We supply a large garden-machinery manufacturer that sells robotic lawn mowers under its own name through dealers. Its customers have family gardens and no time to mow. They want a battery machine that wanders at random inside a buried boundary wire, cuts a little every day and returns to its dock by itself. Children, pets and garden furniture will be in its way.

The manufacturer reviews its supply terms every year. It wants to change colours and styling between seasons without touching the working parts, and it prefers bought parts that more than one source can deliver. Dealers must be able to change the battery and blades with hand tools.

The mower lives outdoors in sun, rain and wet clippings, and owners hose it down. The dock already exists. It gives 30 V at up to 2 A through two upward-facing contacts, 16 mm apart between centres, 67 mm above the ground and 80 mm behind the mower's front edge.

We are a plastics moulder with a manual assembly line. We have no paint line, and only light machining can follow moulding.

| Need | Target or limit |
|---|---|
| Volume | 20,000 a year |
| Lawn | 1,000 m², slopes to 40% |
| Run on one charge | 2.5 h |
| Mean power while mowing | 50 W |
| Cutting height, set by hand | 20 to 60 mm |
| Length x width x height | 620 x 460 x 280 mm at most |
| Mass with battery | 9 kg at most |
| Water | IPX5 |
| Push on an obstacle before the mower reacts | 30 N at most |
| Blades at rest after a stop or a lift | within 2 s |
| Lift by one hand | 160 N at the carrying point |
| Blow on the stop control | 100 N |
| Twist on the height control | 3 N m |
| Push on any opened cover | 30 N |

The designer's answer:

**What the lawn asks**

1. **Traction.** I plan for 8 kg, or 78.5 N. A 40% slope pulls back with 29 N, and I allow a tenth of the wheel load, 7 N, for rolling in grass. On wheels of 107 mm radius, 36 N x 0.107 m / 2 = 1.9 N m per driven wheel.

2. **Energy.** 50 W for 2.5 h is 125 Wh. Fourteen 18650 cells of 3.6 V and 2.5 Ah hold 126 Wh. Seven in series give 25.2 V, which the 30 V dock can charge.

3. **Coverage.** A 180 mm cut at 22 m/min sweeps 0.18 x 22 x 150 = 594 m² per charge. Recharging 5 Ah at 2 A takes at least another 2.5 h. Two charges a day sweep about 1,200 m², so a random path crosses 1,000 m² about once a day on average.

**Turning at the wire with weight on the driven wheels**

4. **Two driven rear wheels and two casters.** A steered front axle at the casters' 318 mm, turned 45°, would need a 318 mm turning radius. Two separately driven wheels turn the mower about the middle of their axle.

5. **Battery between the drives.** In the nose it would load the casters. The two gearmotors lie on the axle line and end 51 mm from the middle, which leaves room for an 85 mm square bay. The cells stand upright in it.

6. **Drives.** A 15 W brushless motor gives 0.0247 N m at 5,800 rpm. Through 169:1 at 70% efficiency that is 2.9 N m, against 1.9 needed; the peak is 4.5. A 6001 bearing in the moulded housing supports the 12 mm shaft near the wheel. A sintered driver spreads the torque from the shaft's flats over a 17 mm hexagon in the PP wheel.

7. **Casters.** Each wheel hangs on a bent 7.94 mm steel rod with 22 mm trail. Even with the whole weight on one caster, the lever at the upper bend is 41 mm: 78.5 x 41 / 49 mm³ = 66 MPa, well under S235's yield for a standing load; kerb knocks have to be tested. The stem can slide down 8 mm, so a lifted nose moves a magnet away from its sensor.

**Cutting low without opening the body to water**

8. **Four small swinging blades on a disc.** A rigid bar would meet a stone with the whole rotor behind it; a 3.5 g blade folds back. The motor drives the disc directly: 0.15 N m at 2,850 rpm is 45 W. That is its rating; the mean draw must stay well below it.

9. **The motor rises with the blades.** Lifting the body on its wheels would move four supports. Here one cup carries motor, disc and guard, and a bellows closes the gap to the body. A three-start thread moves it 20 mm each way for 48° of its ring gear.

10. **The knob stands 52 mm behind the spindle.** Directly above, the raised cup ends at 191 mm and the knob's bearing starts at 192, with no room for a coupling or the motor lead. A 13-tooth pinion therefore turns the 39-tooth ring. The knob swings 144° each way and has nine positions, 5 mm apart.

11. **A sprung ball holds the height.** The thread's 150 mm lead is too steep to hold itself. The cutter's 11 N asks 0.09 N m at the knob; I estimate that the notches hold 0.2.

**Feeling a chair leg before pushing it over**

12. **A floating shell.** Motor current can't tell a 30 N push from a slope that already takes 36 N. Switches behind a strip would cover only that strip. The whole shell sits on four rubber buffers that yield 6.5 N/mm together, and Hall sensors read its magnets. 30 N moves it 4.6 mm; pegs stop it at 5.8 mm, or 38 N.

13. **Shell and yellow cover stay outside the sealed body**, so styling can change without touching a seal. Ball studs let the shell snap off.

**Keeping hands and water away**

14. **STOP also latches the lid.** Pressing it releases the lid over the keypad. Two magnets feed two separate channels, and either one cuts the motor supply. Relays then short the motor windings and need no supply to do so.

15. **One sealed joint.** Lower and upper chassis meet on a 5 mm foam cord squeezed by 30%, with 15 screws outside it, two of which also hold the grip. Shaft seals, O-rings, the bellows, gaskets and the keypad's film close the other openings, except at the blade motor's shaft, where only the motor's own bearing keeps water out. A membrane lets the body breathe.

16. **Leads.** The power board lies in the lower half and the logic board hangs in the upper. One slack lead joins them, so the halves can be opened. The blade motor's lead has a loop for the 40 mm of travel.

**Making 20,000 a year**

- Injection moulding, coloured in the material:
  - PP-GF30 for the lower chassis.
  - ASA for the upper chassis, cover, bumper, lid and STOP.
  - PP for the shell, guard and wheels; the shell needs a UV-stabilised grade.
  - PA6-GF30 for the grip, drive housings, cup and disc.
- Walls are mostly 2 to 3 mm, with draft and ribs. The cover's 16 hidden tabs need 16 lifters, a tooling burden I accept for a clean outside.
- Acetal ring gear against a PA6 pinion.
- Blades stamped from 420 stainless steel, hardened and ground; the hub turned from aluminium.
- Rubber parts pressed; gaskets and the battery pad die cut.
- Bought: gearmotors, blade motor, cells, 608 and 6001 bearings, buffers, ball studs, seals and screws. The gearmotor's flatted, threaded shaft must be agreed with any second source.

**Assembly and service**

1. Screw the blade motor into its cup, add the ring gear, and fit them into the lower chassis. Add retainer and bellows.
2. Fit drives, casters, charging block, power board and foam cord.
3. Build the upper chassis with boards, pinion, knob, key, STOP, lid and buffers.
4. Close the halves; fit the grip, battery and hatch.
5. Fit guard, hub, disc, blades and drive wheels.
6. Snap on the finished shell.

Four screws free the hatch for a battery change; one screw holds each blade.

**Check against the brief**

| Target | Verdict |
|---|---|
| 20,000 a year | Processes suit it; not costed |
| 1,000 m² | To be tested, as is finding wire and dock by the nose's coils; random paths leave gaps |
| 40% slope | Torque met for a straight climb; turning on the slope to be tested, and grip too, as it needs friction of at least 0.5 |
| 2.5 h at 50 W | To be tested; 126 Wh leaves no reserve for ageing, so 3.5 Ah cells of the same size must replace these: 14 x 3.6 x 3.5 = 176 Wh, at a higher price and at least 3.5 h for a full charge |
| 20 to 60 mm | Met |
| Size | Met: 552 x 408 x 250 mm |
| Mass | Not shown: 8 kg is planned, and the parts have yet to be summed |
| IPX5 | To be tested once the blade motor's shaft has a seal; a bearing won't keep out a jet |
| 30 N push | To be tested; the sensors must trip within 4.6 mm. Hitting a post brings 0.5 x 8 x 0.37² = 0.55 J and the buffers take 0.11 J, so the knock passes 38 N unless travel grows or speed falls |
| Blades stop in 2 s | To be tested after STOP or a lifted nose, where I expect 1 s; missed when the grip lifts the tail alone, which no sensor notices |
| 160 N lift | Bar met: 160 x 116 / 4 / 170 mm³ = 27 MPa, perhaps double at its drain holes, against about 100 for moist PA6-GF30; its joints to be tested with the mower hanging nose down |
| 100 N on STOP | To be tested |
| 3 N m on the height control | To be tested; a jammed cutter puts 231 N on one pinion tooth, about 44 MPa at its root. Moist PA6 yields near that, so the pinion needs a stronger plastic or wider teeth |
| 30 N on the open lid | To be tested; the bracket's screws see about 103 N each |
| Dock | Contact positions met: 16 mm apart, 80 mm back, 67.2 mm up. The mower's are fixed, so the dock's must be sprung and stand above 67.2 mm when free; please confirm. Driving in missed: the nose's skirt reaches down to 42 mm and would strike the dock's contacts. It needs a notch more than 67 mm above the ground, sized to the dock; whether a child's foot or a paw can reach the blades, now or then, has to be tested, as the guard ends above them and the skirt's side is only 107 mm away |
| Styling, dealer service | Met |

Weak spots remain. A low knock at the tail leaves little travel between the sensor's trip and the bumper touching the grip; it has to be worked out. A lift of the tail alone drops no caster, so a lift sensor must still be added at the tail to catch it. A tilt sensor can't tell a small lift from a 40% slope, which already tilts the mower 22°; false stops on bumps have to be tested. The blade motor's heat, about 10 W at full load, must leave through a plastic cup and a sealed body; its temperature has yet to be calculated.

The model that follows doesn't yet have the tail's lift sensor, the notch for your dock, the larger cells, the blade motor's shaft seal or the stronger pinion. All five hold up its release.

design.py (build123d, millimetres) builds the pieces and their assembly, and ends with product, the parts list, where each made piece names the folder of its shop programs. Its other words: bodies: what moves as one, the first standing still; joins: how the copies of a body hold; joints: a tree, each at 0 in the pose drawn; after: joints that move first; lifted: off the floor for this move; stops: copies that meet at the end of a range; loops: pins that close a linkage; couples: gears, screws, belts and cables; followers: pushed along until they touch; rolls: how it runs on the floor; springs: their two ends; cables: drawn only; order: each copy with the way it comes from, and how far; show: about six seconds of the product at work; comes_out: pulls right out; along: threaded on before the wire is fixed; yearly: how many are made in a year; spec: the ratings, loads, sizes and flows of such a product; turn: leaves its place by turning; drives: what moves each axis; tools: tool points with their payload; unit: two parts of one bought reducer or screw. Part 1 of 4:

FILE: design.py
"""Robotic lawn mower. x to its right, y forward from the drive axle, z up from the lawn."""
import functools
import math

from build123d import *


CUT = Mode.SUBTRACT
SIDES = (1, -1)  # right, left

# ---------------------------------------------------------------- axes
AXLE_Z, SEAT_X = 107, 131  # drive axle; faces of the tub that carry the drives
SPINDLE_Y, CUT_Z, CUT_TRAVEL = 187, 40, 20  # blades at mid height, 20 up and down
SWIVEL_X, SWIVEL_Y, TRAIL, CASTER_R = 108, 318, 22, 50
MODULE, PINION_TEETH, RING_TEETH = 2, 13, 39
KNOB_Y = SPINDLE_Y - MODULE * (PINION_TEETH + RING_TEETH) / 2
HINGE_Y, HINGE_Z, LID_SWING = 216, 214, 75
ROCKER_Y, ROCKER_Z, STOP_SWING = 16, 226, 10
WALL = 3

# Thread-forming screws: thread, pilot hole, clearance hole, boss
BIG, BIG_PILOT, BIG_HOLE, BIG_BOSS = 3.9, 3.1, 4.3, 8
SMALL, SMALL_PILOT, SMALL_HOLE, SMALL_BOSS = 2.9, 2.3, 3.2, 6.2


# ---------------------------------------------------------------- drafted features
# Each has its size at z0, its tip or floor, and widens toward z1, its root or mouth.
def flare(z0, z1, draft):
    return abs(z1 - z0) * math.tan(math.radians(draft))


def polar(r, angle, about=(0, 0)):
    return about[0] + r * math.cos(math.radians(angle)), about[1] + r * math.sin(math.radians(angle))


def both(places):
    """The places on the right, and their mirror images."""
    return [(s * p[0], *p[1:]) for p in places for s in (SIDES if p[0] else (1,))]


def whole(half):
    """An outline from its right half, listed from tail to nose."""
    return [*half, *((-p[0], *p[1:]) for p in reversed(half) if p[0])]


def outline(corners, z=0.0, grow=0.0):
    """A level wire through corners (x, y, radius), anticlockwise, set outward by grow."""
    points, edges, ends = [Vector(c[0], c[1], z) for c in corners], [], []
    for k, corner in enumerate(corners):
        a, b = (points[k] - points[k - 1]).normalized(), (points[(k + 1) % len(points)] - points[k]).normalized()
        out = Vector(a.Y + b.Y, -a.X - b.X) / (1 + a.dot(b))
        p, turn = points[k] + out * grow, math.atan2(a.cross(b).Z, a.dot(b))
        r = max(corner[2] + math.copysign(1, turn) * grow, 0.4) if len(corner) > 2 and corner[2] else 0
        reach = r * math.tan(abs(turn) / 2)
        ends.append((p - a * reach, p - out.normalized() * math.copysign(r / math.cos(turn / 2) - r, turn), p + b * reach, r))
    for (start, middle, end, r), following in zip(ends, ends[1:] + ends[:1]):
        edges += [Edge.make_three_point_arc(start, middle, end)] if r else []
        edges.append(Edge.make_line(end, following[0]))
    return Wire(edges)


def prism(corners, z0, z1, draft=1.0, grow=0.0):
    return Solid.make_loft([outline(corners, z0, grow), outline(corners, z1, grow + flare(z0, z1, draft))], ruled=True)


def oblong(x0, x1, y0, y1, r=0):
    (x0, x1), (y0, y1) = sorted((x0, x1)), sorted((y0, y1))
    return [(x0, y0, r), (x1, y0, r), (x1, y1, r), (x0, y1, r)]


def block(x0, x1, y0, y1, z0, z1, draft=1.0, r=0, grow=0.0):
    return prism(oblong(x0, x1, y0, y1, r), z0, z1, draft, grow)


def rib(a, b, z0, z1, thick=1.6, draft=0.6):
    a, b = Vector(*a[:2]), Vector(*b[:2])
    side = (b - a).normalized().cross(Vector(0, 0, 1)) * thick / 2
    return prism([(p.X, p.Y) for p in (a + side, b + side, b - side, a - side)], z0, z1, draft)


def turned(profile, at=(0, 0)):
    """A profile (radius, z) revolved about an upright axis."""
    face = Face(Wire.make_polygon([(at[0] + r, at[1], z) for r, z in profile]))
    return Solid.revolve(face, 360, Axis((at[0], at[1], 0), (0, 0, 1)))


def post(at, d, z0, z1, draft=1.0):
    return turned([(0, z0), (d / 2, z0), (d / 2 + flare(z0, z1, draft), z1), (0, z1)], at)


def tube(at, outer, inner, z0, z1, draft=0.6):
    more = flare(z0, z1, draft)
    return turned([(inner / 2, z0), (outer / 2, z0), (outer / 2 + more, z1), (inner / 2 - more, z1)], at)


def pin_hole(at, d, z0, z1, lead=0.4):
    """A cored hole from its floor z0 to its mouth z1, with a lead-in."""
    way = math.copysign(1, z1 - z0)
    return turned([(0, z0), (d / 2, z0), (d / 2, z1 - way * lead), (d / 2 + lead, z1), (0, z1)] if lead else [(0, z0), (d / 2, z0), (d / 2, z1), (0, z1)], at)


def pilot(at, d, z0, z1):
    """The drafted hole of a thread-forming screw, d across at half its depth."""
    way, more = math.copysign(1, z1 - z0), flare(z0, z1, 0.55) / 2
    return turned([(0, z0), (d / 2 - more, z0), (d / 2 + more, z1 - way * 0.4), (d / 2 + more + 0.4, z1), (0, z1)], at)


def crosswise(solid, side=1):
    """A feature drawn in (y, z) with its height along x, on the right or left."""
    solid = Plane.YZ * solid
    return solid if side > 0 else solid.mirror(Plane.YZ)


def lengthwise(solid):
    """A feature drawn in (x, z) with its height pointing to the tail."""
    return Plane.XZ * solid


def around(solid, count, first=0.0):
    return [solid.rotate(Axis.Z, first + 360 * k / count) for k in range(count)]


def join(*solids):
    return solids[0].fuse(*solids[1:])


# ---------------------------------------------------------------- shell and cover
# A line runs round the right half, from the middle of the tail to the middle of the nose.
SHELL_WALL, COVER_WALL, COVER_LIFT = 2.8, 3.2, 6
SKIRT_Z, RIM_Z = 42, 203
OPENING = [(0, -58, 226), (30, -57, 226), (54, -52, 226), (68, -43, 226), (76, -30, 226), (79, -10, 226), (82, 40, 224), (84, 108, 220), (83, 164, 215), (79, 202, 211), (68, 227, 207), (49, 243, 205), (25, 251, 204), (0, 253, 204)]
CREST = [(0, -72, 250), (38, -70, 250), (69, -64, 250), (87, -54, 250), (97, -38, 250), (101, -14, 250), (105, 38, 249), (108, 106, 246), (108, 165, 240), (103, 207, 233), (87, 238, 226), (61, 257, 221), (31, 265, 219), (0, 267, 219)]
COVER_EDGE = [(0, -87, 247), (45, -85, 247), (80, -76, 247), (101, -63, 247), (113, -44, 247), (119, -17, 247), (124, 36, 246), (126, 105, 243), (126, 166, 237), (120, 212, 229), (101, 248, 222), (69, 271, 217), (35, 281, 215), (0, 283, 215)]
COVER_CROWN = [(0, -105, 246), (51, -102, 246), (91, -93, 246), (116, -78, 246), (130, -57, 246), (135, -24, 245), (140, 34, 243), (143, 107, 239), (147, 178, 231), (149, 244, 216), (138, 301, 198), (101, 335, 194), (53, 351, 193), (0, 354, 193)]
COVER_SHOULDER = [(0, -120, 243), (55, -117, 243), (99, -108, 243), (128, -93, 243), (144, -72, 242), (151, -30, 240), (155, 32, 236), (159, 110, 229), (164, 191, 214), (171, 270, 187), (171, 341, 157), (133, 388, 149), (70, 408, 151), (0, 412, 152)]
COVER_FOOT = [(0, -129), (58, -126), (105, -117), (137, -99), (155, -73), (161, -30), (165, 32), (171, 110), (178, 190), (187, 270), (186, 347), (142, 396), (73, 411), (0, 415)]
COVER_ROUND = [3, 3, 3, 3, 3, 4, 6, 10, 16, 22, 20, 10, 6, 6]
COVER_SIDE = [(-140, 239), (-75, 238), (-30, 236), (12, 233), (60, 228), (105, 221), (165, 208), (230, 186), (257, 173), (275, 158), (285, 141), (290, 125), (292, 113)]
COVER_FRONT = [COVER_SIDE[-1], (314, 116), (348, 125), (385, 135), (440, 152)]
WALL_FOOT = [(0, -121), (56, -118), (101, -109), (131, -93), (147, -70), (153, -30), (157, 32), (163, 110), (169, 190), (176, 268), (174, 340), (134, 387), (70, 404), (0, 408)]
SKIRT = [(0, -136), (62, -133), (113, -124), (148, -106), (165, -77), (171, -31), (177, 32), (186, 108), (197, 188), (204, 272), (196, 352), (152, 400), (78, 418), (0, 421)]
NOSE_TOP = [(0, -122), (57, -119), (104, -111), (135, -96), (149, -72), (153, -30), (157, 32), (163, 110), (168, 190), (172, 268), (171, 340), (134, 389), (70, 408), (0, 412)]
WALL_FOOT_Z, SKIRT_TOP_Z, NOSE_TOP_Z = 111, 84, 160
# The fender's lines start at the tail too, and end under the front of the wheel arch.
FENDER_ROOT = [(0, -100, 236), (52, -97, 236), (93, -89, 236), (117, -76, 236), (129, -57, 236), (134, -30, 236), (137, 10, 236), (139, 57, 230), (141, 98, 209), (143, 130, 168), (145, 149, 112), (147, 163, 68), (149, 176, 25)]
FENDER_EDGE = [(0, -129, 226), (61, -127, 226), (115, -119, 226), (154, -103, 226), (177, -76, 226), (187, -39, 226), (190, 5, 226), (192, 50, 214), (194, 88, 185), (196, 109, 150), (197, 121, 108), (199, 125, 68), (201, 129, 25)]
FENDER_LIP = [(0, -131, 192), (61, -129, 192), (116, -121, 192), (155, -105, 192), (179, -77, 192), (189, -39, 192), (192, 0, 192), (194, 35, 183), (195, 63, 162), (197, 80, 133), (198, 88, 100), (200, 92, 63), (201, 94, 25)]
ARCH = [(-64, RIM_Z), (-45, 208), (-22, 214), (5, 216), (30, 211), (55, 198), (79, 176), (96, 148), (106, 112), (109, 80), (111, SKIRT_Z)]


def level(line, z):
    return [Vector(p.X, p.Y, z) for p in map(Vector, line)]


def moved(line, out=0.0, up=0.0):
    """The line set outward in plan, and up."""
    line = [Vector(p) for p in line]
    return [p + Vector(t.Y, -t.X, 0).normalized() * out + Vector(0, 0, up) for p, t in zip(line, headings(line))]


def headings(line):
    last = Vector(-1, 0, 0) if abs(line[-1].X) < 1e-6 else line[-1] - line[-2]
    return [Vector(1, 0, 0), *((c - b).normalized() + (b - a).normalized() for a, b, c in zip(line, line[1:], line[2:])), last]


def sunk(lines, depth):
    """The lines of a skin, listed from the middle outward, set in under its surface."""
    lines, out = [[Vector(p) for p in line] for line in lines], []
    for k, line in enumerate(lines):
        out.append([])
        for i, (p, t) in enumerate(zip(line, headings(line))):
            ups = [(lines[j + 1][i] - lines[j][i]).cross(t).normalized() for j in (k - 1, k) if 0 <= j < len(lines) - 1]
            out[-1].append(p - (ups[0] + ups[-1]) * (depth / (1 + ups[0].dot(ups[-1]))))
    return out


def curve(line, side):
    points = [Vector(side * p.X, p.Y, p.Z) for p in line]
    last = Vector(-points[-2].X, 0, 0) if abs(line[-1].X) < 1e-6 else points[-1] - points[-2]
    return Edge.make_spline(points, [Vector(points[1].X, 0, 0), last], parameters=list(range(len(points))), scale=False)


def skin(lines, rounds, hoop=False):
    """A solid lofted from line to line and mirrored. rounds: how far the blend at each line reaches. The first and last line are level, unless they meet (hoop)."""
    lines = [[Vector(p) for p in line] for line in lines + lines[:hoop]]
    reach = [r if isinstance(r, list) else [r] * len(lines[0]) for r in rounds + rounds[:hoop]]
    flats = []
    for a, b, ra, rb in zip(lines, lines[1:], reach, reach[1:]):
        shares = [min(1 / (q - p).length, 0.9 / (r + s + 1e-9)) for p, q, r, s in zip(a, b, ra, rb)]
        flats.append([[p + (q - p) * r * f for p, q, r, f in zip(a, b, ra, shares)], [q + (p - q) * r * f for p, q, r, f in zip(a, b, rb, shares)]])
    strips = flats[:1]
    for corner, r, before, after in zip(lines[1:], reach[1:], flats, flats[1:]):
        if r[0]:
            strips.append([[p * (1 - t) ** 2 + c * 2 * t * (1 - t) + q * t * t for p, c, q in zip(before[1], corner, after[0])] for t in (0, 0.25, 0.5, 0.75, 1)])
        strips.append(after)
    lofts = [[Shell.make_loft([Wire([curve(line, side)]) for line in strip], ruled=len(strip) == 2).face() for strip in strips] for side in (1, -1)]
    if hoop:
        ends = [Face(Wire([e for f in half for e in f.edges() if e.bounding_box().max.Z < lines[0][-1].Z + 1])) for half in lofts]
    else:
        ends = [Face(Wire([curve(line, 1), curve(line, -1)])) for line in (lines[0], lines[-1])]
    solid = Solid(Shell([*lofts[0], *lofts[1], *ends]))
    return solid.fix() if solid.volume > 0 else Solid(solid.wrapped.Reversed())


def across(*runs, half=260):
    """A side profile in (y, z), drawn right across the mower: two points are a line, more a spline."""
    edges = [Edge.make_spline([Vector(-half, *p) for p in run]) if len(run) > 2 else Edge.make_line(*(Vector(-half, *p) for p in run)) for run in runs]
    gaps = [Edge.make_line(a @ 1, b @ 0) for a, b in zip(edges, edges[1:] + edges[:1]) if (a @ 1 - b @ 0).length > 1e-6]
    return Solid.extrude(Face(Wire(edges + gaps)), Vector(2 * half, 0, 0))


def under_shell():
    return across([(-200, 0), (-200, RIM_Z)], ARCH, [(480, SKIRT_Z), (480, 0)])


def under_cover():
    return across([(-200, 0), (-200, COVER_SIDE[0][1])], COVER_SIDE, COVER_FRONT, [(480, COVER_FRONT[-1][1]), (480, 0)])


@functools.cache
def cover_body(depth=0.0):
    """The yellow cover's outside, or what lies that deep under it."""
    lines = sunk([COVER_EDGE, COVER_CROWN, COVER_SHOULDER, level(COVER_FOOT, 100)], depth)
    inner = moved(COVER_EDGE, -4, -depth) if depth else COVER_EDGE
    return skin([level(moved(inner, -3 if depth else -1), 270 if depth else 200), inner, lines[1], lines[2], level(lines[3], 100 - depth)],
                [0, 0, [max(30 - 0.2 * depth, 1)] * 14, [max(r - 0.8 * depth, 0.8) for r in COVER_ROUND], 0])


@functools.cache
def shell_body(depth=0.0):
    """The shell's outside, or what lies that deep under it: hull, nose and fender."""
    deck = sunk([COVER_EDGE, COVER_CROWN, COVER_SHOULDER, level(COVER_FOOT, 100)], COVER_LIFT)
    lines = sunk([OPENING, CREST, moved(COVER_EDGE, -1.4), moved(COVER_EDGE, -0.6, -COVER_LIFT), deck[1], deck[2], level(WALL_FOOT, WALL_FOOT_Z),
                  level(moved(SKIRT, -3), SKIRT_TOP_Z), level(moved(SKIRT, 0.8), SKIRT_Z - 12)], depth)
    start = [level(moved(OPENING, -9), 270), moved(OPENING, -4, -depth - 0.5), moved(OPENING, depth * 0.6, -depth - 0.5)] if depth else [level(moved(OPENING, -1.5), 185), lines[0]]
    hull = skin([*start, *lines[1:-1], level(lines[-1], SKIRT_Z - 12 - depth)],
                [0] * len(start) + [6 - 0.5 * depth, 0, 0, 24, [max(r - 0.8 * depth, 2) for r in COVER_ROUND], 6, 8, 0])
    nose = skin([level(moved(NOSE_TOP, -depth), NOSE_TOP_Z), level(moved(SKIRT, -5.5 - depth), SKIRT_TOP_Z - 4 - depth)], [0, 0])
    seam = [(y + depth * (k == 0), z - 1.2 - depth) for k, (y, z) in enumerate(COVER_FRONT)]
    nose = nose & across([(seam[0][0] - 4, 60), seam[0]], seam, [(480, seam[-1][1]), (480, 60)])
    top = sunk([FENDER_ROOT, FENDER_EDGE, FENDER_LIP], depth)
    inner = [(r[0] - depth * (r[0] > 0), r[1] if p[2] == FENDER_LIP[0][2] else p[1], p[2]) for r, p in zip(FENDER_ROOT, FENDER_LIP)]
    fender = skin([[Vector(p.X, p.Y, p.Z if k < 12 else 25 - depth) for k, p in enumerate(map(Vector, line))] for line in (*top, inner)], [0, 6 - 0.9 * depth, 0, 0], hoop=True)
    return hull.fuse(nose, fender)


# Shell mounts and sensor magnets: x, y, and the height of the roof under them
REAR_ROOF_Z, FRONT_ROOF_Z = 190, 153
MOUNTS = both([(102, -20, REAR_ROOF_Z), (55, 292, FRONT_ROOF_Z)])
SENSORS = [(102, 28, REAR_ROOF_Z), (0, 292, FRONT_ROOF_Z)]
BALL_Z, BALL_D, SOCKET_D, SOCKET_TOP, MAGNET_GAP = 36, 10, 14.4, 7, 7
MAGNET_D, MAGNET_H, LONG_MAGNET_H = 6, 3, 8
MOUNT_BEND_Z, MOUNT_SWAY = 12, 14
FLOAT = (BALL_Z - MOUNT_BEND_Z) * math.sin(math.radians(MOUNT_SWAY))
# Bump stops: pegs of the chassis in rings of the shell end its float every way. x, y, roof, top of the peg
BUMP_STOPS, PEG_D, PEG_DIP = both([(104, 60, REAR_ROOF_Z, 220), (28.5, 290, FRONT_ROOF_Z, 191)]), 14, 7
# Snap tabs of the cover: x, y, height of the catch
TABS = both([(62, -96, 226), (134, -8, 225), (141, 100, 219), (137, 160, 214), (149, 232, 188), (122, 262, 191), (146, 320, 151), (95, 368, 152)])
TAB_W, TAB_FACE, BARB, TOOTH = 10, 1.7, 0.6, 2.4
TAB_GROOVE = [(1, -0.05), (1, TOOTH + 0.3), (TAB_FACE + 0.05, TOOTH + 0.9)]
NOSE_POCKET, NOSE_POCKET_Z, NOSE_POCKET_WALL = oblong(-46, 46, 389, 397, 3), 93, 2.6
NOSE_DRAINS = [oblong(s * 26, s * 38, 394, 396.5, 1) for s in SIDES]  # let out the rain that runs under the cover
# A stay of the rear bumper reaches forward to a third screw on each side, and a rib runs on from there, so that a low knock moves the whole shell
STAY_SCREW, STAY_RIB_END = (121, -45), (135, 85)
BUMPER_SCREWS, BUMPER_EAR_Z = both([(36, -104), (90, -95), STAY_SCREW]), 210
SKIRT_RIBS = [0.585 + 0.0335 * k for k in range(13)]  # fractions of the way round from the tail
DECK_RIBS = [((146, 128), (180, 128), 198), ((150, 210), (185, 210), 178), ((42, 360), (42, 388), 163), ((84, 386), (84, 415), 132), ((130, 368), (130, 400), 132)]  # ends, lower edge


def tab_place(x, y, z):
    return Location((x, y, z), (0, 0, 0 if x > 0 else 180))


def magnet_posts():
    feet = [((x, y), roof + MAGNET_GAP + MAGNET_H) for x, y, roof in SENSORS]
    return [post(p, 10.4, z, z + 54, 0.6).cut(pilot(p, 4.15, z + 54, z)) for p, z in feet]


@functools.cache
def shell_room():
    """The room under the shell, less the sockets, bosses and ribs that stand in it."""
    bottom = curve(level(SKIRT, 0), 1)
    with BuildPart() as room:
        add(shell_body(SHELL_WALL))
        for x, y, roof in MOUNTS:
            z = roof + BALL_Z
            add([tube((x, y), SOCKET_D + 4, SOCKET_D, z - 2.5, z + 30), rib((x - 8, y), (x + 8, y), z + SOCKET_TOP, z + 30), rib((x, y - 8), (x, y + 8), z + SOCKET_TOP, z + 30)], mode=CUT)
        add(magnet_posts(), mode=CUT)
        bore = PEG_D + 2 * (FLOAT + flare(0, PEG_DIP + 1, 1))
        add([tube((x, y), bore + 3.4, bore, top - PEG_DIP, top + 30) for x, y, roof, top in BUMP_STOPS], mode=CUT)
        add([rib((s * a[0], a[1]), (s * b[0], b[1]), z, z + 40, 1.2) for a, b, z in DECK_RIBS for s in SIDES], mode=CUT)
        add([post(p, BIG_BOSS, BUMPER_EAR_Z, 246, 0.6).cut(pilot(p, BIG_PILOT, 236, BUMPER_EAR_Z)) for p in BUMPER_SCREWS], mode=CUT)
        add([rib((x, y - 3), (x, -140), BUMPER_EAR_Z, 246, 1.2) for x, y in BUMPER_SCREWS], mode=CUT)
        add([rib((x, y + 3), end, BUMPER_EAR_Z, 246, 1.5) for (x, y), end in zip(both([STAY_SCREW]), both([STAY_RIB_END]))], mode=CUT)
        add([tab_place(*t) * block(-4.2, 4, -TAB_W / 2 - 2.4, TAB_W / 2 + 2.4, 0, 28, r=1.5) for t in TABS], mode=CUT)
        add(prism(NOSE_POCKET, NOSE_POCKET_Z - NOSE_POCKET_WALL, 185, grow=NOSE_POCKET_WALL), mode=CUT)
        ribs = []
        for share in SKIRT_RIBS:
            p, t = bottom.position_at(share), bottom.tangent_at(share)
            a, b = p + Vector(-t.Y, t.X) * 8.5, p + Vector(t.Y, -t.X) * 3
            ribs += [rib((s * a.X, a.Y), (s * b.X, b.Y), SKIRT_Z + 2, 112, 1.2) for s in SIDES]
        add(ribs, mode=CUT)
    return room.part


def shell_pockets():
    """The slots for the cover's tabs, and the pocket behind the nose with its drains."""
    slot = block(-2.2, TAB_FACE - BARB, -TAB_W / 2 - 0.4, TAB_W / 2 + 0.4, -1, 28).fuse(block(0, TAB_FACE + 0.3, -TAB_W / 2 - 0.4, TAB_W / 2 + 0.4, TOOTH, 28) & block(-3, 4, -TAB_W / 2 - 0.4, TAB_W / 2 + 0.4, -1, 28))
    drains = [prism(drain, NOSE_POCKET_Z - NOSE_POCKET_WALL, NOSE_POCKET_Z + 1, 3) for drain in NOSE_DRAINS]
    return [*(tab_place(*t) * slot for t in TABS), prism(NOSE_POCKET, NOSE_POCKET_Z, 185).fuse(*drains)]


def make_shell():
    with BuildPart() as shell:
        add(shell_body())
        add(shell_room(), mode=CUT)
        add(under_shell().cut(*magnet_posts()), mode=CUT)
        add(shell_pockets(), mode=CUT)
    return shell.part


def cover_tabs():
    barb = [(-0.5, -4), (0.5, -4), (TAB_FACE, -0.7), (TAB_FACE, TAB_GROOVE[0][1]), *TAB_GROOVE, (TAB_FACE + 0.35, 32), (-0.85, 32)]
    tab = lengthwise(prism(barb, -TAB_W, TAB_W, 0)) & block(-5, 5, -TAB_W / 2 + 0.3, TAB_W / 2 - 0.3, -5, 33, 0.6)
    return [tab_place(*t) * tab for t in TABS]


def make_top_cover():
    with BuildPart() as cover:
        add(cover_body())
        add(cover_body(COVER_WALL).cut(*cover_tabs()), mode=CUT)
        add(under_cover().cut(*cover_tabs()), mode=CUT)
    return cover.part


BUMPER = whole([(0, -131, 900), (129, -117, 18), (137.5, -20, 0)])
BUMPER_Z, BUMPER_FRONT_Y, BAND_Z, BAND_OUT, FLUTE_Z = 68, -84, 101, 4, (125, 158)
BUMPER_RIBS = both([(0, -122), (62, -122)])  # place, and how far forward each reaches
BAND_RIB_Z, BAND_RIB_DEEP = 80, 10  # a rib right across, behind the band and below the grip
SHELF_ROOT_Y, SHELF_T = -130, 3


def bumper_body(depth=0.0):
    """The rear bumper with its raised band and its flute, or what lies that deep under it."""
    low, high = BUMPER_Z - depth, RIM_Z - 0.6 + depth * 6
    band = Solid.make_loft([outline(BUMPER, z, grow - depth) for z, grow in ((low, BAND_OUT), (BAND_Z - 1 - depth / 2, BAND_OUT), (BAND_Z + 5 - depth / 2, -1))], ruled=True)
    band = band & lengthwise(prism([(-128, 50), (128, 50), (123, BAND_Z + 7, 10), (-123, BAND_Z + 7, 10)], 140, 100, 3, -depth))
    floor = Solid.make_loft([outline(BUMPER, FLUTE_Z[0] - 10, -2.8 - depth), outline(BUMPER, FLUTE_Z[1] + 10, -0.4 - depth)], ruled=True)
    flute = lengthwise(block(-120, 120, *FLUTE_Z, 106 - depth, 140, 3, 10, depth)).cut(floor)
    return prism(BUMPER, low, high, 0, -depth).fuse(band).cut(flute)


def before_bumper():
    return across([(BUMPER_FRONT_Y - 12, BUMPER_Z - 1), (BUMPER_FRONT_Y - 3, BUMPER_Z + 3.5), (BUMPER_FRONT_Y, BUMPER_Z + 14)], [(BUMPER_FRONT_Y, 220), (0, 220)], [(0, 50), (BUMPER_FRONT_Y - 12, 50)])


def make_rear_bumper():
    with BuildPart() as bumper:
        add(bumper_body())
        ribs = [lengthwise(block(x - 0.7, x + 0.7, BUMPER_Z + 2, RIM_Z - 8, -y, 140, 0.6)) for x, y in BUMPER_RIBS]
        ribs.append(lengthwise(block(-140, 140, BAND_RIB_Z - 0.55, BAND_RIB_Z + 0.55, 100, 140, 0.6)).cut(prism(BUMPER, BUMPER_Z, BAND_Z, 0, -BAND_RIB_DEEP)))
        add(bumper_body(SHELL_WALL).cut(*ribs), mode=CUT)
        add(before_bumper(), mode=CUT)
        # Shelves that reach under the shell's bosses
        inside = prism(BUMPER, 190, BUMPER_EAR_Z, 0, -1.4)
        for x, y in BUMPER_SCREWS:
            add(lengthwise(block(x - 9, x + 9, BUMPER_EAR_Z - 11, BUMPER_EAR_Z + 2, -y - 6, -SHELF_ROOT_Y, 0.6)) & inside)
            add(lengthwise(block(x - 6.4, x + 6.4, BUMPER_EAR_Z - 14, BUMPER_EAR_Z - SHELF_T, -SHELF_ROOT_Y, -y - 7, 0.6)) & prism(BUMPER, 190, 220, 0, -SHELL_WALL - 0.6), mode=CUT)
            add(pin_hole((x, y), BIG_HOLE, BUMPER_EAR_Z - 4, BUMPER_EAR_Z, 0), mode=CUT)
    return bumper.part


# ---------------------------------------------------------------- shell mounts
# Each is a rubber buffer of 55 Shore A, bonded to two steel plates, with a DIN 71803 ball stud in its head. The four yield 6.5 N/mm sideways.
BUFFER_D, BUFFER_H, BUFFER_PLATE, BUFFER_THREAD, BUFFER_STUD, BUFFER_NUT = 20, 25, 2, 6, 10, 7
MOUNT_INSERT, DISC_INSERT = (BUFFER_THREAD, 8, 12.7), (4, 5.6, 8.1)  # heat-set inserts: thread, hole, length


def make_mount_foot():
    r = BUFFER_THREAD / 2
    with BuildPart() as foot:
        add(turned([(0, -BUFFER_STUD), (r - 0.7, -BUFFER_STUD), (r, 0.7 - BUFFER_STUD), (r, 0), (BUFFER_D / 2, 0), (BUFFER_D / 2, BUFFER_PLATE), (0, BUFFER_PLATE)]))
    return foot.part


def make_mount_head():
    with BuildPart() as head:
        add([pin_hole((0, 0), BUFFER_D, BUFFER_H - BUFFER_PLATE, BUFFER_H, 0), pin_hole((0, 0), 9, BUFFER_H - BUFFER_NUT - 1, BUFFER_H, 0)])
        add(pin_hole((0, 0), BUFFER_THREAD, BUFFER_H - BUFFER_NUT, BUFFER_H, 0), mode=CUT)
    return head.part


def make_mount_rubber():
    with BuildPart() as rubber:
        add(pin_hole((0, 0), BUFFER_D, BUFFER_PLATE, BUFFER_H - BUFFER_PLATE, 0))
        add(make_mount_head(), mode=CUT)
        add(pin_hole((0, 0), BUFFER_THREAD, BUFFER_H - BUFFER_NUT, BUFFER_H, 0), mode=CUT)
    return rubber.part


def make_ball_stud():
    r, tip = BUFFER_THREAD / 2, BUFFER_H - BUFFER_THREAD
    with BuildPart() as stud:
        add(turned([(0, tip), (r - 0.7, tip), (r, tip + 0.7), (r, BUFFER_H), (3.3, BUFFER_H), (3.3, BALL_Z), (0, BALL_Z)]))
        add(prism(hexagon(10), BUFFER_H, BUFFER_H + 3, 0))
        with Locations((0, 0, BALL_Z)):
            Sphere(BALL_D / 2)
    return stud.part


def make_ball_socket():
    r = SOCKET_D / 2 + 0.4  # squeezed into the shell, so that it stays there when the ball is pulled out
    with BuildPart() as socket:
        add(turned([(0, -2.4), (4.5, -2.4), (5.6, -3.5), (r, -3.5), (r, SOCKET_TOP - 2.5), (r - 2.5, SOCKET_TOP), (0, SOCKET_TOP)]))
        Sphere(BALL_D / 2 + 0.05, mode=CUT)
    return socket.part


# ---------------------------------------------------------------- chassis
TUB = whole([(92, -79, 12), (122, -48, 12), (122, 52, 12), (96, 96, 14), (96, 246, 12), (84, 262, 14), (84, 350, 10), (72, 363, 10)])
TUB_FLOOR = whole([(80, -58, 12), (115, -25, 12), (115, 40, 12), (85, 66, 14), (85, 238, 12), (76, 252, 14), (76, 337, 10), (66, 348, 10)])
FLOOR_Z, DECK_Z, FLANGE_Z, JOINT_Z, FLANGE_W = 50, 84, 138, 147, 7.5
TUB_STEP = [(67, FLOOR_Z), (82, DECK_Z)]
RIM_SCREWS = both([(0, -91), (120, -67), (124, 72), (108, 127), (108, 235), (96, 285), (59, 375)])
GRIP_SCREWS = both([(58, -91)])
GRIP_GUSSET_X, GRIP_GUSSET_H, GRIP_GUSSET_T = 8.6, 20, 1.8
TOWERS, TOWER_Z = both([(SWIVEL_X, SWIVEL_Y)]), (122, 156)
CASTER_SEAT, TOWER_BORE, CRUSH_RIBS = 21.8, 22.1, 8  # a 608 bearing is gripped by ribs that crush, in a bore that clears it
SEAT_W, SEAT_SCREW, SEAT_BORE = 66, 24, 49.4
HATCH = whole([(38, -55, 8), (60, -41, 8), (60, 46, 8), (38, 60, 8)])
HATCH_SCREWS, HATCH_TOP_Z = both([(53, -35), (53, 40)]), 57
BAY_Y, BAY_W, BAY_TOP_Z = 2.5, 85, 140.5  # battery bay
BAY = oblong(-BAY_W / 2, BAY_W / 2, BAY_Y - BAY_W / 2, BAY_Y + BAY_W / 2, 6)
PACK_PLUG = (0, 19)  # off the pack's centre, so that it goes home one way only
BAY_PORT, PORT_D = (PACK_PLUG[0], BAY_Y + PACK_PLUG[1]), 18
POWER_SCREWS, POWER_Z = both([(40, BAY_Y - 38), (40, BAY_Y + 38)]), 151
SPINDLE = (0, SPINDLE_Y)
WELL_R, WELL_Z, GUIDE_R, GEAR_Z, GEAR_W = 54, 106, 29.9, 141, 8  # height unit
WELL_SCREW_R, CUP_RIBS = 47.5, (90, 210, 330)
CLAMP_SCREWS = [polar(WELL_SCREW_R, 60 * k, SPINDLE) for k in range(6)]
RETAINER_SCREWS = [polar(WELL_SCREW_R, a, SPINDLE) for a in (30, 150, 225, 315)]
RETAINER_Z = GEAR_Z + GEAR_W + 0.2
CHARGE_SCREWS, CONTACT_X, CONTACT_Y = both([(26, 342)]), 8, 341
CHARGE_SEAL_Y = 353.2  # the block's sealing rim ends here, under the tub's flat
FORK_X, FORK_YS, FORK_FLOOR, FORK_SLOT = 74, (110, SPINDLE_Y), 102, 2  # forks of the charge leads
BOARD_T = 1.6


def under_tub(depth=0.0):
    (y0, z0), (y1, z1) = TUB_STEP
    return crosswise(prism([(y0 - 6 - depth, z0 - 13.6), (400, z0 - 13.6), (400, z1 + depth), (y1 - depth * 0.65, z1 + depth, 8 + depth)], -150, 150, 0))


def tub_body(depth=0.0):
    """The lower chassis from outside, or what lies that deep inside it."""
    body = Solid.make_loft([outline(TUB_FLOOR, FLOOR_Z + depth, -depth * 0.9), outline(TUB, FLANGE_Z + 0.5, -depth)], ruled=True)
    body = body.fillet(4 - depth * 0.8, body.faces().sort_by(Axis.Z)[0].edges())
    scoop = [(0, 70), (69 + depth, 70), (64 + depth, DECK_Z + depth / 2), (51 + depth, 104 + depth / 2), (50 + depth, TOWER_Z[0] + depth), (0, TOWER_Z[0] + depth)]
    return body.cut(under_tub(depth)).cut(
        *(turned(scoop, p) for p in TOWERS),
        post(SPINDLE, 2 * (WELL_R + depth), WELL_Z + depth, 70, 1.5),
        prism(HATCH, HATCH_TOP_Z + depth, 45, 2, 0.4 + depth),
        prism(BAY, BAY_TOP_Z + depth, 52, 0.6, depth * 0.85))


def ears(places, z0, z1, d=11):
    return [post(p, d, z0, z1, 1.5) for p in places]


def gussets(place):
    """Two ribs under the rim, from a screw's boss to the tub's wall."""
    p = Vector(*place, FLANGE_Z)
    way = outline(TUB, FLANGE_Z).closest_points(p)[0] - p
    return [rib(tuple(p), tuple(p + way.rotate(Axis.Z, s * 24) * 1.6), FLANGE_Z - 7, FLANGE_Z + 1, 1.4) for s in SIDES]


def grip_gussets(place):
    """A shelf, two cross ribs and two gussets that box in an ear of the grip, from which the mower hangs when it is carried."""
    x, t, foot, shelf = GRIP_GUSSET_X, GRIP_GUSSET_T, FLANGE_Z - GRIP_GUSSET_H, JOINT_Z - WALL
    slope = crosswise(prism([(-4.4, JOINT_Z), (-4.2, FLANGE_Z), (17.5, foot), (17.5, JOINT_Z)], -12, 12, 0))
    ribs = [rib((s * x, -5), (s * x, 19), foot - 1, shelf + 1, t) & slope for s in SIDES]
    ribs += [rib((-x, y), (x, y), FLANGE_Z, shelf + 1, t) for y in (-3, 3.8)]
    return block(-x - 1.5, x + 1.5, -4.8, 6, shelf, JOINT_Z, 1.5, 0.5).fuse(*ribs).translate((*place, 0))


def crush_ribs(place, floor, mouth):
    way, r = math.copysign(1, mouth - floor), CASTER_SEAT / 2 + 0.8
    bead = [(0, floor - way), (0.83, floor - way), (0.77, mouth - way * 1.6), (0.4, mouth - way * 0.6), (0, mouth - way * 0.6)]
    return [turned(bead, polar(r, 360 * (k + 0.5) / CRUSH_RIBS, place)) for k in range(CRUSH_RIBS)]


def make_lower_chassis():
    half = SEAT_W / 2
    with BuildPart() as tub:
        add(tub_body())
        add(tub_body(WALL), mode=CUT)
        add(prism(BAY, BAY_TOP_Z + WALL, BAY_TOP_Z - 3, 0.6, WALL * 0.85))
        add(prism(BAY, BAY_TOP_Z, 52, 0.6), mode=CUT)
        # Rim with the groove for the seal
        rim = prism(TUB, FLANGE_Z, JOINT_Z, 1, FLANGE_W).fuse(*ears(RIM_SCREWS + GRIP_SCREWS, FLANGE_Z, JOINT_Z), *(post(p, 34, FLANGE_Z, FLANGE_Z + WALL) for p in TOWERS))
        groove = prism(TUB, FLANGE_Z + WALL, JOINT_Z + 1, 1, 5).cut(prism(TUB, JOINT_Z + 2, FLANGE_Z, 1, -0.2))
        add(rim.cut(groove, prism(TUB, FLANGE_Z - 1, JOINT_Z + 1, 1, -WALL - 0.05)))
        inside = Solid.make_loft([outline(TUB_FLOOR, FLOOR_Z, -1.5), outline(TUB, FLANGE_Z + 0.5, -1.5), outline(TUB, JOINT_Z, -1.5)], ruled=True)
        add([post(p, BIG_BOSS, FLANGE_Z - 8, FLANGE_Z + 1).fuse(*gussets(p)).cut(inside) for p in RIM_SCREWS])
        add([grip_gussets(p).cut(inside, groove) for p in GRIP_SCREWS])
        add([pilot(p, BIG_PILOT, FLANGE_Z - 5.5, JOINT_Z) for p in RIM_SCREWS] + [pin_hole(p, BIG_HOLE, FLANGE_Z - 1, JOINT_Z) for p in GRIP_SCREWS], mode=CUT)
        # Caster towers, each with two bearing seats
        (low, high), r = TOWER_Z, TOWER_BORE / 2
        for x, y in TOWERS:
            s = math.copysign(1, x)
            add(turned([(0, low), (13.5, low), (13.8, FLANGE_Z + 1), (13.5, high), (0, high)], (x, y)))
            add([rib((x - s * 6, y + t * 11), (s * 82, y + t * 16), low + 1, FLANGE_Z + WALL, 2) for t in SIDES])
            add(turned([(0, low), (11.4, low), (r + 0.065, low + 0.5), (r, low + 7), (9.8, low + 7), (9.6, high - 7), (r, high - 7), (r + 0.065, high - 0.5), (11.4, high), (0, high)], (x, y)), mode=CUT)
            add(crush_ribs((x, y), low + 7, low) + crush_ribs((x, y), high - 7, high))
        # Drive seats: a square frame, a round spigot and four bosses
        corners = [(s * SEAT_SCREW, AXLE_Z + t * SEAT_SCREW) for s in SIDES for t in SIDES]
        frame = block(-half, half, AXLE_Z - half, AXLE_Z + half, SEAT_X, 108, r=6).cut(block(-half, half, AXLE_Z - half, AXLE_Z + half, 107, SEAT_X + 1, r=6, grow=-2.6))
        seat = frame.fuse(post((0, AXLE_Z), SEAT_BORE + 6.5, SEAT_X, 108), *(post(p, BIG_BOSS, SEAT_X, 108, 0.6) for p in corners))
        bore = turned([(0, 105), (SEAT_BORE / 2 - 0.3, 105), (SEAT_BORE / 2, SEAT_X - 6), (SEAT_BORE / 2, SEAT_X - 1.55), (SEAT_BORE / 2 + 2.3, SEAT_X - 1.55), (SEAT_BORE / 2 + 2.4, SEAT_X), (0, SEAT_X)], (0, AXLE_Z))
        for s in SIDES:
            add(crosswise(seat, s).cut(inside))
            add([crosswise(hole, s) for hole in (bore, *(pilot(p, BIG_PILOT, SEAT_X - 11, SEAT_X) for p in corners))], mode=CUT)
        # Guide of the motor cup, with three slots; posts of the retainer and the pinion
        roof, top = WELL_Z + 1, GEAR_Z - 0.2
        add(post(SPINDLE, 2 * GUIDE_R + 5.6, top, roof, 0.6))
        add([rib(polar(28, a, SPINDLE), polar(35, a, SPINDLE), top, roof, 8) for a in CUP_RIBS])
        add([rib(polar(31, a, SPINDLE), polar(45, a, SPINDLE), top, roof, 1.8) for a in (30, 150, 225, 315)])
        add([post(p, 8.4, RETAINER_Z, roof, 0.6) for p in RETAINER_SCREWS] + [post(p, SMALL_BOSS + 0.8, WELL_Z + 12, roof) for p in CLAMP_SCREWS])
        add([post((0, KNOB_Y), 13.5, top, DECK_Z + 1, 0.6).cut(post(SPINDLE, 2 * WELL_R + WALL, roof, 70, 1.5)), post((0, KNOB_Y), 9.8, top + 10, top - 1, 0.6)])
        add(post((0, KNOB_Y), 5.4, WELL_Z + WALL, top + 11, 0.6), mode=CUT)
        add(post(SPINDLE, 2 * GUIDE_R, top + 1, WELL_Z - 1, 0.55), mode=CUT)
        add([rib(polar(20, a, SPINDLE), polar(32.2, a, SPINDLE), top + 1, WELL_Z - 1, 3.3, 0.55) for a in CUP_RIBS], mode=CUT)
        add([post(p, 5, RETAINER_Z - 14, WELL_Z, 0.6) for p in RETAINER_SCREWS], mode=CUT)
        add([pilot(p, BIG_PILOT, RETAINER_Z - 12, RETAINER_Z) for p in RETAINER_SCREWS] + [pilot(p, SMALL_PILOT, WELL_Z + 10, WELL_Z) for p in CLAMP_SCREWS], mode=CUT)
        # Bosses of the hatch, the charging block and the boards
        add([post(p, BIG_BOSS, HATCH_TOP_Z + 14, HATCH_TOP_Z + 1) for p in HATCH_SCREWS] + [post(p, BIG_BOSS, DECK_Z + 14, DECK_Z + 1) for p in CHARGE_SCREWS])
        add([post(p, SMALL_BOSS, POWER_Z, BAY_TOP_Z + 1) for p in POWER_SCREWS])
        add([pilot(p, BIG_PILOT, HATCH_TOP_Z + 12, HATCH_TOP_Z) for p in HATCH_SCREWS] + [pilot(p, BIG_PILOT, DECK_Z + 12, DECK_Z) for p in CHARGE_SCREWS], mode=CUT)
        add([pilot(p, SMALL_PILOT, POWER_Z - 9, POWER_Z) for p in POWER_SCREWS], mode=CUT)
        add([block(-14, 14, CONTACT_Y + 1, CONTACT_Y + 7, DECK_Z + 5, DECK_Z - 1, r=2), post(BAY_PORT, PORT_D, BAY_TOP_Z + 4, BAY_TOP_Z - 1)], mode=CUT)
        # Ribs across the floor
        add([rib((s * 44, y), (s * 114, y), FLOOR_Z + 16, FLOOR_Z + 1.5).cut(prism(HATCH, HATCH_TOP_Z + 1.5, 45, 2, 2)) for s in SIDES for y in (-20, 24)])
        add([rib(polar(WELL_R + 2, a, SPINDLE), (s * 89, y), DECK_Z + 16, DECK_Z + 1.5) for s, a, y in ((1, 30, 232), (1, -30, 142), (-1, 150, 232), (-1, 210, 142))])
        add([rib((FORK_X - 6, y), (FORK_X + 6, y), FORK_FLOOR + 9, DECK_Z + 1.5, 1.8).cut(rib((FORK_X, y - 3), (FORK_X, y + 3), FORK_FLOOR, FORK_FLOOR + 10, FORK_SLOT)) for y in FORK_YS])
    return tub.part


def make_chassis_seal():
    with BuildPart() as seal:
        add(prism(TUB, FLANGE_Z + WALL, FLANGE_Z + WALL + 5, 0, 5))
        add(prism(TUB, FLANGE_Z, JOINT_Z, 0), mode=CUT)
    return seal.part


# The console is an island of the upper chassis.
ISLAND_TOP = [(0, -30, 232), (22, -29, 232), (40, -25, 233), (50, -12, 236), (53, 14, 238), (55, 55, 238), (56, 105, 238), (53, 160, 231), (48, 193, 226), (37, 212, 223), (19, 220, 222), (0, 222, 222)]
ISLAND_SHOULDER = [(0, -59, 218), (30, -58, 218), (58, -51, 217), (73, -28, 216), (77, 12, 215), (78, 55, 214), (79, 105, 211), (78, 162, 206), (73, 202, 202), (58, 228, 199), (30, 238, 197), (0, 240, 197)]
CONSOLE_Z, CONSOLE_BREAK_Y, CONSOLE_FALL = 234, 100, 0.127
STOP = whole([(0, -41, 400), (54, -38, 20), (57.5, 11.8, 1)])
STOP_WELL = whole([(51, -80, 0), STOP[2]])  # open to the tail, so that rain and clippings run out
FILM_T, SWITCH_H, KEY_GAP, KEY_HOLE = 0.15, 9.5, 0.15, 14  # a key takes 2.2 N for the film and 1 N for its switch
STOP_FLOOR_Z, KEYPAD_Z, KNOB_FLOOR_Z = 221, CONSOLE_Z - FILM_T, 203
KEYPAD = whole([(52.5, 27, 3), (55, 87, 3)])
KEYS, LIGHTS = both([(40, 39), (12, 49)]), both([(40, 49), (0, 70), (14, 70), (34, 74)])
KEYPAD_SCREWS, KEYPAD_BOARD_Z = both([(26, 38), (46, 78)]), KEYPAD_Z - KEY_GAP - SWITCH_H
LOGIC_SCREWS, LOGIC_Z = both([(46, -28), (52, 10)]), 211
ROCKER_D, ROCKER_PLAY = 5, 0.2  # the springs hold the button's pins up against the keeper, so their play lies below them
KEEPER_SCREWS, KEEPER_Z, KEEPER_T = both([(22, 18.5)]), ROCKER_Z + ROCKER_D / 2 + 0.02, 3
STOP_SPRINGS, STOP_MAGNETS, LID_MAGNET, LID_MAGNET_Z = both([(30, -18)]), both([(12, -20)]), (0, 37), CONSOLE_Z + 1.2
KNOB = (0, KNOB_Y)
SAFETY_KEY, KEY_ANGLE, KEY_Z = polar(52, 224, KNOB), 224, 225
KEY_HEAD = [(-8, -10, 1.5), (8, -3.5, 2.5), (8, 3.5, 2.5), (-8, 10, 1.5)]
DETENT_R, DETENT_Z, DETENT_FLOOR_Z = 30, 201.7, 184  # the ball's middle stays in its bore
DETENT = polar(DETENT_R, 0, KNOB)
KNOB_SWING, KNOB_STOP_R, KNOB_STOP_T, KNOB_PEG_D = 144, 35.5, 2, 5

KNOB_PEGS = [polar(KNOB_STOP_R, 90 + s * (KNOB_SWING + math.degrees(math.asin((KNOB_STOP_T + KNOB_PEG_D + 0.2) / 2 / KNOB_STOP_R))), KNOB) for s in SIDES]
BRACKET_SCREWS, BRACKET_DOWELS, DOWEL_D, BRACKET_T, BRACKET_PAD = both([(23.5, 192)]), both([(10, 208.5)]), 4, 2.5, 5
VENT, VENT_Z, MEMBRANE_Z, VENT_COLLAR = (0, -52), 212, 216, 9.4  # the membrane lies on a collar, in a notch that drains to the tail
SEAM_Y = 88.6
SENSOR_SCREW, SENSOR_DROP = 15, 11
HUMP, HUMP_Z, HUMP_BEVEL_Y = oblong(-85.6, 85.6, 308, 340, 5), 181, 330  # holds the coil board between the casters' magnets
COIL_SCREWS, COIL_Z = both([(66, 324)]), 171


def key_place(z=0.0):
    return Location((*SAFETY_KEY, z), (0, 0, KEY_ANGLE))


def sensor_turn(y):
    return 90 if y < SPINDLE_Y else 0


def console_line(y):
    return CONSOLE_Z - CONSOLE_FALL * max(y - CONSOLE_BREAK_Y, 0)


def hood_body(depth=0.0):
    """The upper chassis from outside, or what lies that deep inside it."""
    hood = prism(TUB, REAR_ROOF_Z - depth, JOINT_Z - depth, 1.5, 2.7 - depth * 0.9)
    hood = hood.fillet(4 - depth, hood.faces().sort_by(Axis.Z)[-1].edges())
    hood = hood.cut(across([(241 - depth, 200), (266 - depth * 0.7, FRONT_ROOF_Z - depth)], [(400, FRONT_ROOF_Z - depth), (400, 200)]))
    bevel = across([(HUMP_BEVEL_Y - 5, HUMP_Z + 2 - depth * 1.05), (HUMP_BEVEL_Y + 20, HUMP_Z - 8 - depth * 1.05)], [(HUMP_BEVEL_Y + 20, 200), (HUMP_BEVEL_Y - 5, 200)])
    hood = hood.fuse(prism(HUMP, HUMP_Z - depth, FRONT_ROOF_Z - depth - 1, 1.5, -depth * 0.9).cut(bevel))
    lines = sunk([ISLAND_TOP, ISLAND_SHOULDER, level(moved(ISLAND_SHOULDER, 2.5), 176)], depth)
    island = skin([level(moved(lines[0], -2), 250), lines[0], lines[1], level(lines[2], 180)], [0, 0, 10 - depth / 2, 0])
    sky = [(-80, CONSOLE_Z), (CONSOLE_BREAK_Y, CONSOLE_Z), (211 - depth / 2, console_line(211)), (219 - depth / 2, 206), (260, 199)]
    sky = across(*zip([(y, z - depth) for y, z in sky], [(y, z - depth) for y, z in sky[1:]]), [(260, 270), (-80, 270)])
    pockets = [prism(STOP_WELL, STOP_FLOOR_Z - depth, 255, 1, 0.8 + depth), block(-48, 48, 5, 23.5, STOP_FLOOR_Z - depth, 255, 1, 2, depth),
               block(-46, 46, KNOB_Y - 45, 208, KNOB_FLOOR_Z - depth, 255, 1, 44, depth), block(-34, 34, 180, 260, KNOB_FLOOR_Z - depth, 255, 1, 0, depth),
               block(-70, 70, HINGE_Y - 2.6, 260, HINGE_Z - 2.6 - depth, 255, 1, 0, depth),  # way of the hinge pin
               key_place() * prism(KEY_HEAD, KEY_Z - depth, 255, 1, 0.6 + depth), block(-9.4, 9.4, -80, VENT[1] + 7.5, VENT_Z - depth, 255, 1, 6, depth)]
    island = island.cut(sky)
    for pocket in pockets:
        island = island.cut(pocket)
    return hood.fuse(island)


def make_upper_chassis():
    floor, under_stop = KNOB_FLOOR_Z - WALL, STOP_FLOOR_Z - WALL
    cradle_r, cradle_z = (ROCKER_D + ROCKER_PLAY) / 2, ROCKER_Z - ROCKER_PLAY / 2
    thread, insert_hole, insert_length = MOUNT_INSERT
    sensor_screws = [(*polar(s * SENSOR_SCREW, sensor_turn(y), (x, y)), z) for x, y, z in SENSORS for s in SIDES]
    with BuildPart() as room:
        add(hood_body(WALL))
        # Bosses that hang inside
        add([post(p, SMALL_BOSS, KEYPAD_BOARD_Z, CONSOLE_Z) for p in KEYPAD_SCREWS] + [post(p, SMALL_BOSS, LOGIC_Z, STOP_FLOOR_Z) for p in LOGIC_SCREWS], mode=CUT)
        add([post(KNOB, 21.5, floor - 8, floor + 1), post(DETENT, 10.6, DETENT_FLOOR_Z - 2.4, floor + 1), post(SAFETY_KEY, 13.6, KEY_Z - 14.4, KEY_Z)], mode=CUT)
        add([post(p, SMALL_BOSS, COIL_Z, HUMP_Z) for p in COIL_SCREWS], mode=CUT)
    with BuildPart() as hood:
        add(hood_body())
        add(prism(TUB, JOINT_Z + WALL, JOINT_Z, 1, FLANGE_W + 0.1))
        add(ears(RIM_SCREWS + GRIP_SCREWS, JOINT_Z + WALL, JOINT_Z))
        add(prism(TUB, JOINT_Z - 2.5, JOINT_Z + 1, 1, 3.7))  # tongue that squeezes the seal by 30%
        add(room.part, mode=CUT)
        add([post(p, insert_hole + 6, p[2] - insert_length - 3.5, p[2] - 1) for p in MOUNTS] + [post(p, SMALL_BOSS, p[2] - SENSOR_DROP, p[2] - 1) for p in sensor_screws])
        add([pin_hole(p, BIG_HOLE, JOINT_Z - 1, JOINT_Z + WALL, 0) for p in RIM_SCREWS + GRIP_SCREWS], mode=CUT)
        add([pilot(p, insert_hole, p[2] - insert_length - 1, p[2]) for p in MOUNTS] + [pilot(p, SMALL_PILOT, p[2] - 2, p[2] - SENSOR_DROP) for p in sensor_screws], mode=CUT)
        add([pilot(p, SMALL_PILOT, KEYPAD_BOARD_Z + 8.4, KEYPAD_BOARD_Z) for p in KEYPAD_SCREWS] + [pilot(p, SMALL_PILOT, LOGIC_Z + 8.5, LOGIC_Z) for p in LOGIC_SCREWS], mode=CUT)
        add([pilot(p, SMALL_PILOT, COIL_Z + 8.5, COIL_Z) for p in COIL_SCREWS], mode=CUT)
        # Pegs of the bump stops
        add([turned([(0, roof - 1), (PEG_D / 2 + flare(top, roof - 1, 1), roof - 1), (PEG_D / 2, top), (PEG_D / 2 - 1.5, top + 1.5), (0, top + 1.5)], (x, y)) for x, y, roof, top in BUMP_STOPS])
        add([post((x, y), PEG_D - 5.6, top - 1.5, roof - WALL) for x, y, roof, top in BUMP_STOPS], mode=CUT)
        # Keypad recess, with the holes for its keys and lights
        add(prism(KEYPAD, KEYPAD_Z, CONSOLE_Z + 1, 1, 0.3), mode=CUT)
        add([post(p, KEY_HOLE, CONSOLE_Z - 4, CONSOLE_Z) for p in KEYS] + [post(p, 3, CONSOLE_Z - 4, CONSOLE_Z) for p in LIGHTS], mode=CUT)
        add([rib((s * 14, SEAM_Y), (s * 56, SEAM_Y), CONSOLE_Z - 0.5, CONSOLE_Z + 1, 1, 5) for s in SIDES], mode=CUT)
        # Cradles of the STOP button, bosses of its keeper and pegs of its springs
        for s in SIDES:
            add(block(s * 28, s * 32, ROCKER_Y - 4.6, ROCKER_Y + 4.6, ROCKER_Z + 1.5, under_stop + 1))
            add(join(crosswise(pin_hole((ROCKER_Y, cradle_z), 2 * cradle_r, 27, 33, 0), s), block(s * 27, s * 33, ROCKER_Y - cradle_r, ROCKER_Y + cradle_r, cradle_z, ROCKER_Z + 3, 2)), mode=CUT)
        add([post(p, SMALL_BOSS, KEEPER_Z, under_stop + 1) for p in KEEPER_SCREWS] + [tube(p, 6.8, 3.4, STOP_FLOOR_Z + 4, STOP_FLOOR_Z - 0.5) for p in STOP_SPRINGS])
        add([pilot(p, SMALL_PILOT, KEEPER_Z - 8.5, KEEPER_Z) for p in KEEPER_SCREWS], mode=CUT)
        # Journal and O-ring gland of the knob's shaft, pockets of the detent and the key, vent
        add(turned([(0, floor - 8), (8.6, floor - 8), (8.1, floor - 7.4), (8.1, KNOB_FLOOR_Z - 2.3), (9.6, KNOB_FLOOR_Z - 2.3), (9.65, KNOB_FLOOR_Z), (0, KNOB_FLOOR_Z)], KNOB), mode=CUT)
        add([post(DETENT, 6.15, DETENT_FLOOR_Z, KNOB_FLOOR_Z, 0.55), post(SAFETY_KEY, 9.1, KEY_Z - 12.2, KEY_Z, 0.6)], mode=CUT)
        add(post(VENT, VENT_COLLAR, MEMBRANE_Z, VENT_Z - 1))
        add(post(VENT, 4.4, MEMBRANE_Z, VENT_Z - WALL - 1), mode=CUT)
        add([post(p, BIG_BOSS, KNOB_FLOOR_Z - 10.4, floor + 1) for p in BRACKET_SCREWS] + [post(p, DOWEL_D - 0.25, KNOB_FLOOR_Z + BRACKET_T, KNOB_FLOOR_Z - 1, 0.6) for p in BRACKET_DOWELS])
        add([pilot(p, BIG_PILOT, KNOB_FLOOR_Z - 8.6, KNOB_FLOOR_Z) for p in BRACKET_SCREWS], mode=CUT)
        add([post(p, KNOB_PEG_D, KNOB_FLOOR_Z + 4, KNOB_FLOOR_Z - 1) for p in KNOB_PEGS])
        add(prism([(-2.5, KNOB_Y - 46.5), (2.5, KNOB_Y - 46.5), (0, KNOB_Y - 43.2, 0.4)], CONSOLE_Z, KNOB_FLOOR_Z - 1, 0.6))  # pointer of the height scale
    return hood.part


def make_vent_cap():
    """A hood over the membrane. It stands on two feet that hug the collar, and air passes under its skirt."""
    with BuildPart() as cap:
        add(block(-8.2, 8.2, -6.3, 6.3, 8, 1, 1, 5))
        fillet(cap.faces().sort_by(Axis.Z)[-1].edges(), 1)
        add(block(-6.9, 6.9, -5, 5, 6.5, 0, 1, 3.7), mode=CUT)
        add(rib((-7.6, 0), (7.6, 0), 0, 7, 3).cut(post((0, 0), VENT_COLLAR - 0.04, 6.5, -1)))
    return cap.part


def make_hatch():
    z, seal_z = FLOOR_Z, HATCH_TOP_Z - 1.4
    with BuildPart() as hatch:
        add(prism(HATCH, z, HATCH_TOP_Z, 2, -0.2))
        room = prism(HATCH, z + 2.5, HATCH_TOP_Z + 1, 2, -2.5).cut(*(post(p, 14, HATCH_TOP_Z + 2, z) for p in HATCH_SCREWS))
        add(room, mode=CUT)
        add(prism(BAY, seal_z, z + 1, 1, 3.6).cut(prism(BAY, z, HATCH_TOP_Z, 1, 1.4)))
        add(prism(BAY, seal_z, HATCH_TOP_Z + 1, 1, 5), mode=CUT)
        add([rib((-44, BAY_Y + y), (44, BAY_Y + y), PAD_Z, z + 1) for y in (-30, -10, 10, 30)])
        add([join(post(p, 9.4, z + 3.8, z - 1, 2), block(p[0], p[0] * 1.3, p[1] - 4.7, p[1] + 4.7, z + 3.8, z - 1, 2)) for p in HATCH_SCREWS], mode=CUT)
        add([pin_hole(p, BIG_HOLE, z, HATCH_TOP_Z, 0) for p in HATCH_SCREWS], mode=CUT)
        add(block(53.5, 55.5, 20, 26, z + 1.2, z - 1, r=0.8), mode=CUT)  # notch for a blade to lift it
    return hatch.part


GASKET_T = 2
HATCH_GASKET = (oblong(-47.2, 47.2, BAY_Y - 47.2, BAY_Y + 47.2, 10), oblong(-43.6, 43.6, BAY_Y - 43.6, BAY_Y + 43.6, 7))
BATTERY_PAD, PAD_T, PAD_Z = oblong(-42, 42, -42, 42, 6), 3, 53.8


def flat_piece(corners, thick, holes=(), round_holes=()):
    with BuildPart() as piece:
        with BuildSketch():
            add(Face(outline(corners)))
            for hole in holes:
                add(Face(outline(hole)), mode=CUT)
            for place, d in round_holes:
                with Locations(place):
                    Circle(d / 2, mode=CUT)
        extrude(amount=thick)
    return piece.part


def make_hatch_gasket():
    return flat_piece(HATCH_GASKET[0], GASKET_T, HATCH_GASKET[1:])


def make_battery_pad():
    return flat_piece(BATTERY_PAD, PAD_T, round_holes=PAD_HOLES)


GRIP = whole([(65, -112, 4), (65, -74, 2), (51, -74, 2), (51, -98, 3), (8, -98, 3), (8, -80, 3)])
GRIP_Z, GRIP_H, GRIP_HOLES = 92, 14, both([(8 + 15.7 * k, -105) for k in range(4)])


def make_rear_grip():
    top = GRIP_Z + GRIP_H
    with BuildPart() as grip:
        add(prism(GRIP, GRIP_Z, top, 1.5, -0.4))
        fillet(grip.faces().sort_by(Axis.Z)[0].edges(), 1.5)
        add(prism(GRIP, GRIP_Z + 2.6, top + 1, 1.5, -2.8), mode=CUT)
        for p in GRIP_SCREWS:
            add(post(p, 9.5, FLANGE_Z, GRIP_Z + 1, 2))
            add([post(p, 4.6, FLANGE_Z - 17, GRIP_Z, 2.2), pilot(p, BIG_PILOT, FLANGE_Z - 14.5, FLANGE_Z)], mode=CUT)
        add([post(p, 6, GRIP_Z + 4, GRIP_Z - 1) for p in GRIP_HOLES], mode=CUT)
    return grip.part


CHARGE_Z, CHARGE_TOP = 68, 14.6
CONTACT_T, CONTACT_W, CONTACT_L, CONTACT_BEND = 0.8, 12, 10, 1
CONTACT_SHORT, CONTACT_WIDE, CONTACT_LONG, TAB_BLADE = 7, 12, 30, 6.3  # a 6.3 x 0.8 push-on tab, IEC 61210


def make_charge_contact():
    half, r, t = CONTACT_L / 2, CONTACT_BEND, CONTACT_T
    section = [(-half, 0, r + t), (half, 0, r + t), (half, CONTACT_LONG), (half - t, CONTACT_LONG), (half - t, t, r), (t - half, t, r), (t - half, CONTACT_SHORT), (-half, CONTACT_SHORT)]
    with BuildPart() as contact:
        add(crosswise(prism(section, -CONTACT_W / 2, CONTACT_W / 2, 0)))
        add([block(s * TAB_BLADE / 2, s * CONTACT_W, 0, CONTACT_L, CONTACT_WIDE, CONTACT_LONG + 1, 0) for s in SIDES], mode=CUT)
    return contact.part


def contact_places():
    """In the block, whose origin lies between the contacts on its underside."""
    return [Location((s * CONTACT_X, 0, -CONTACT_T)) for s in SIDES]
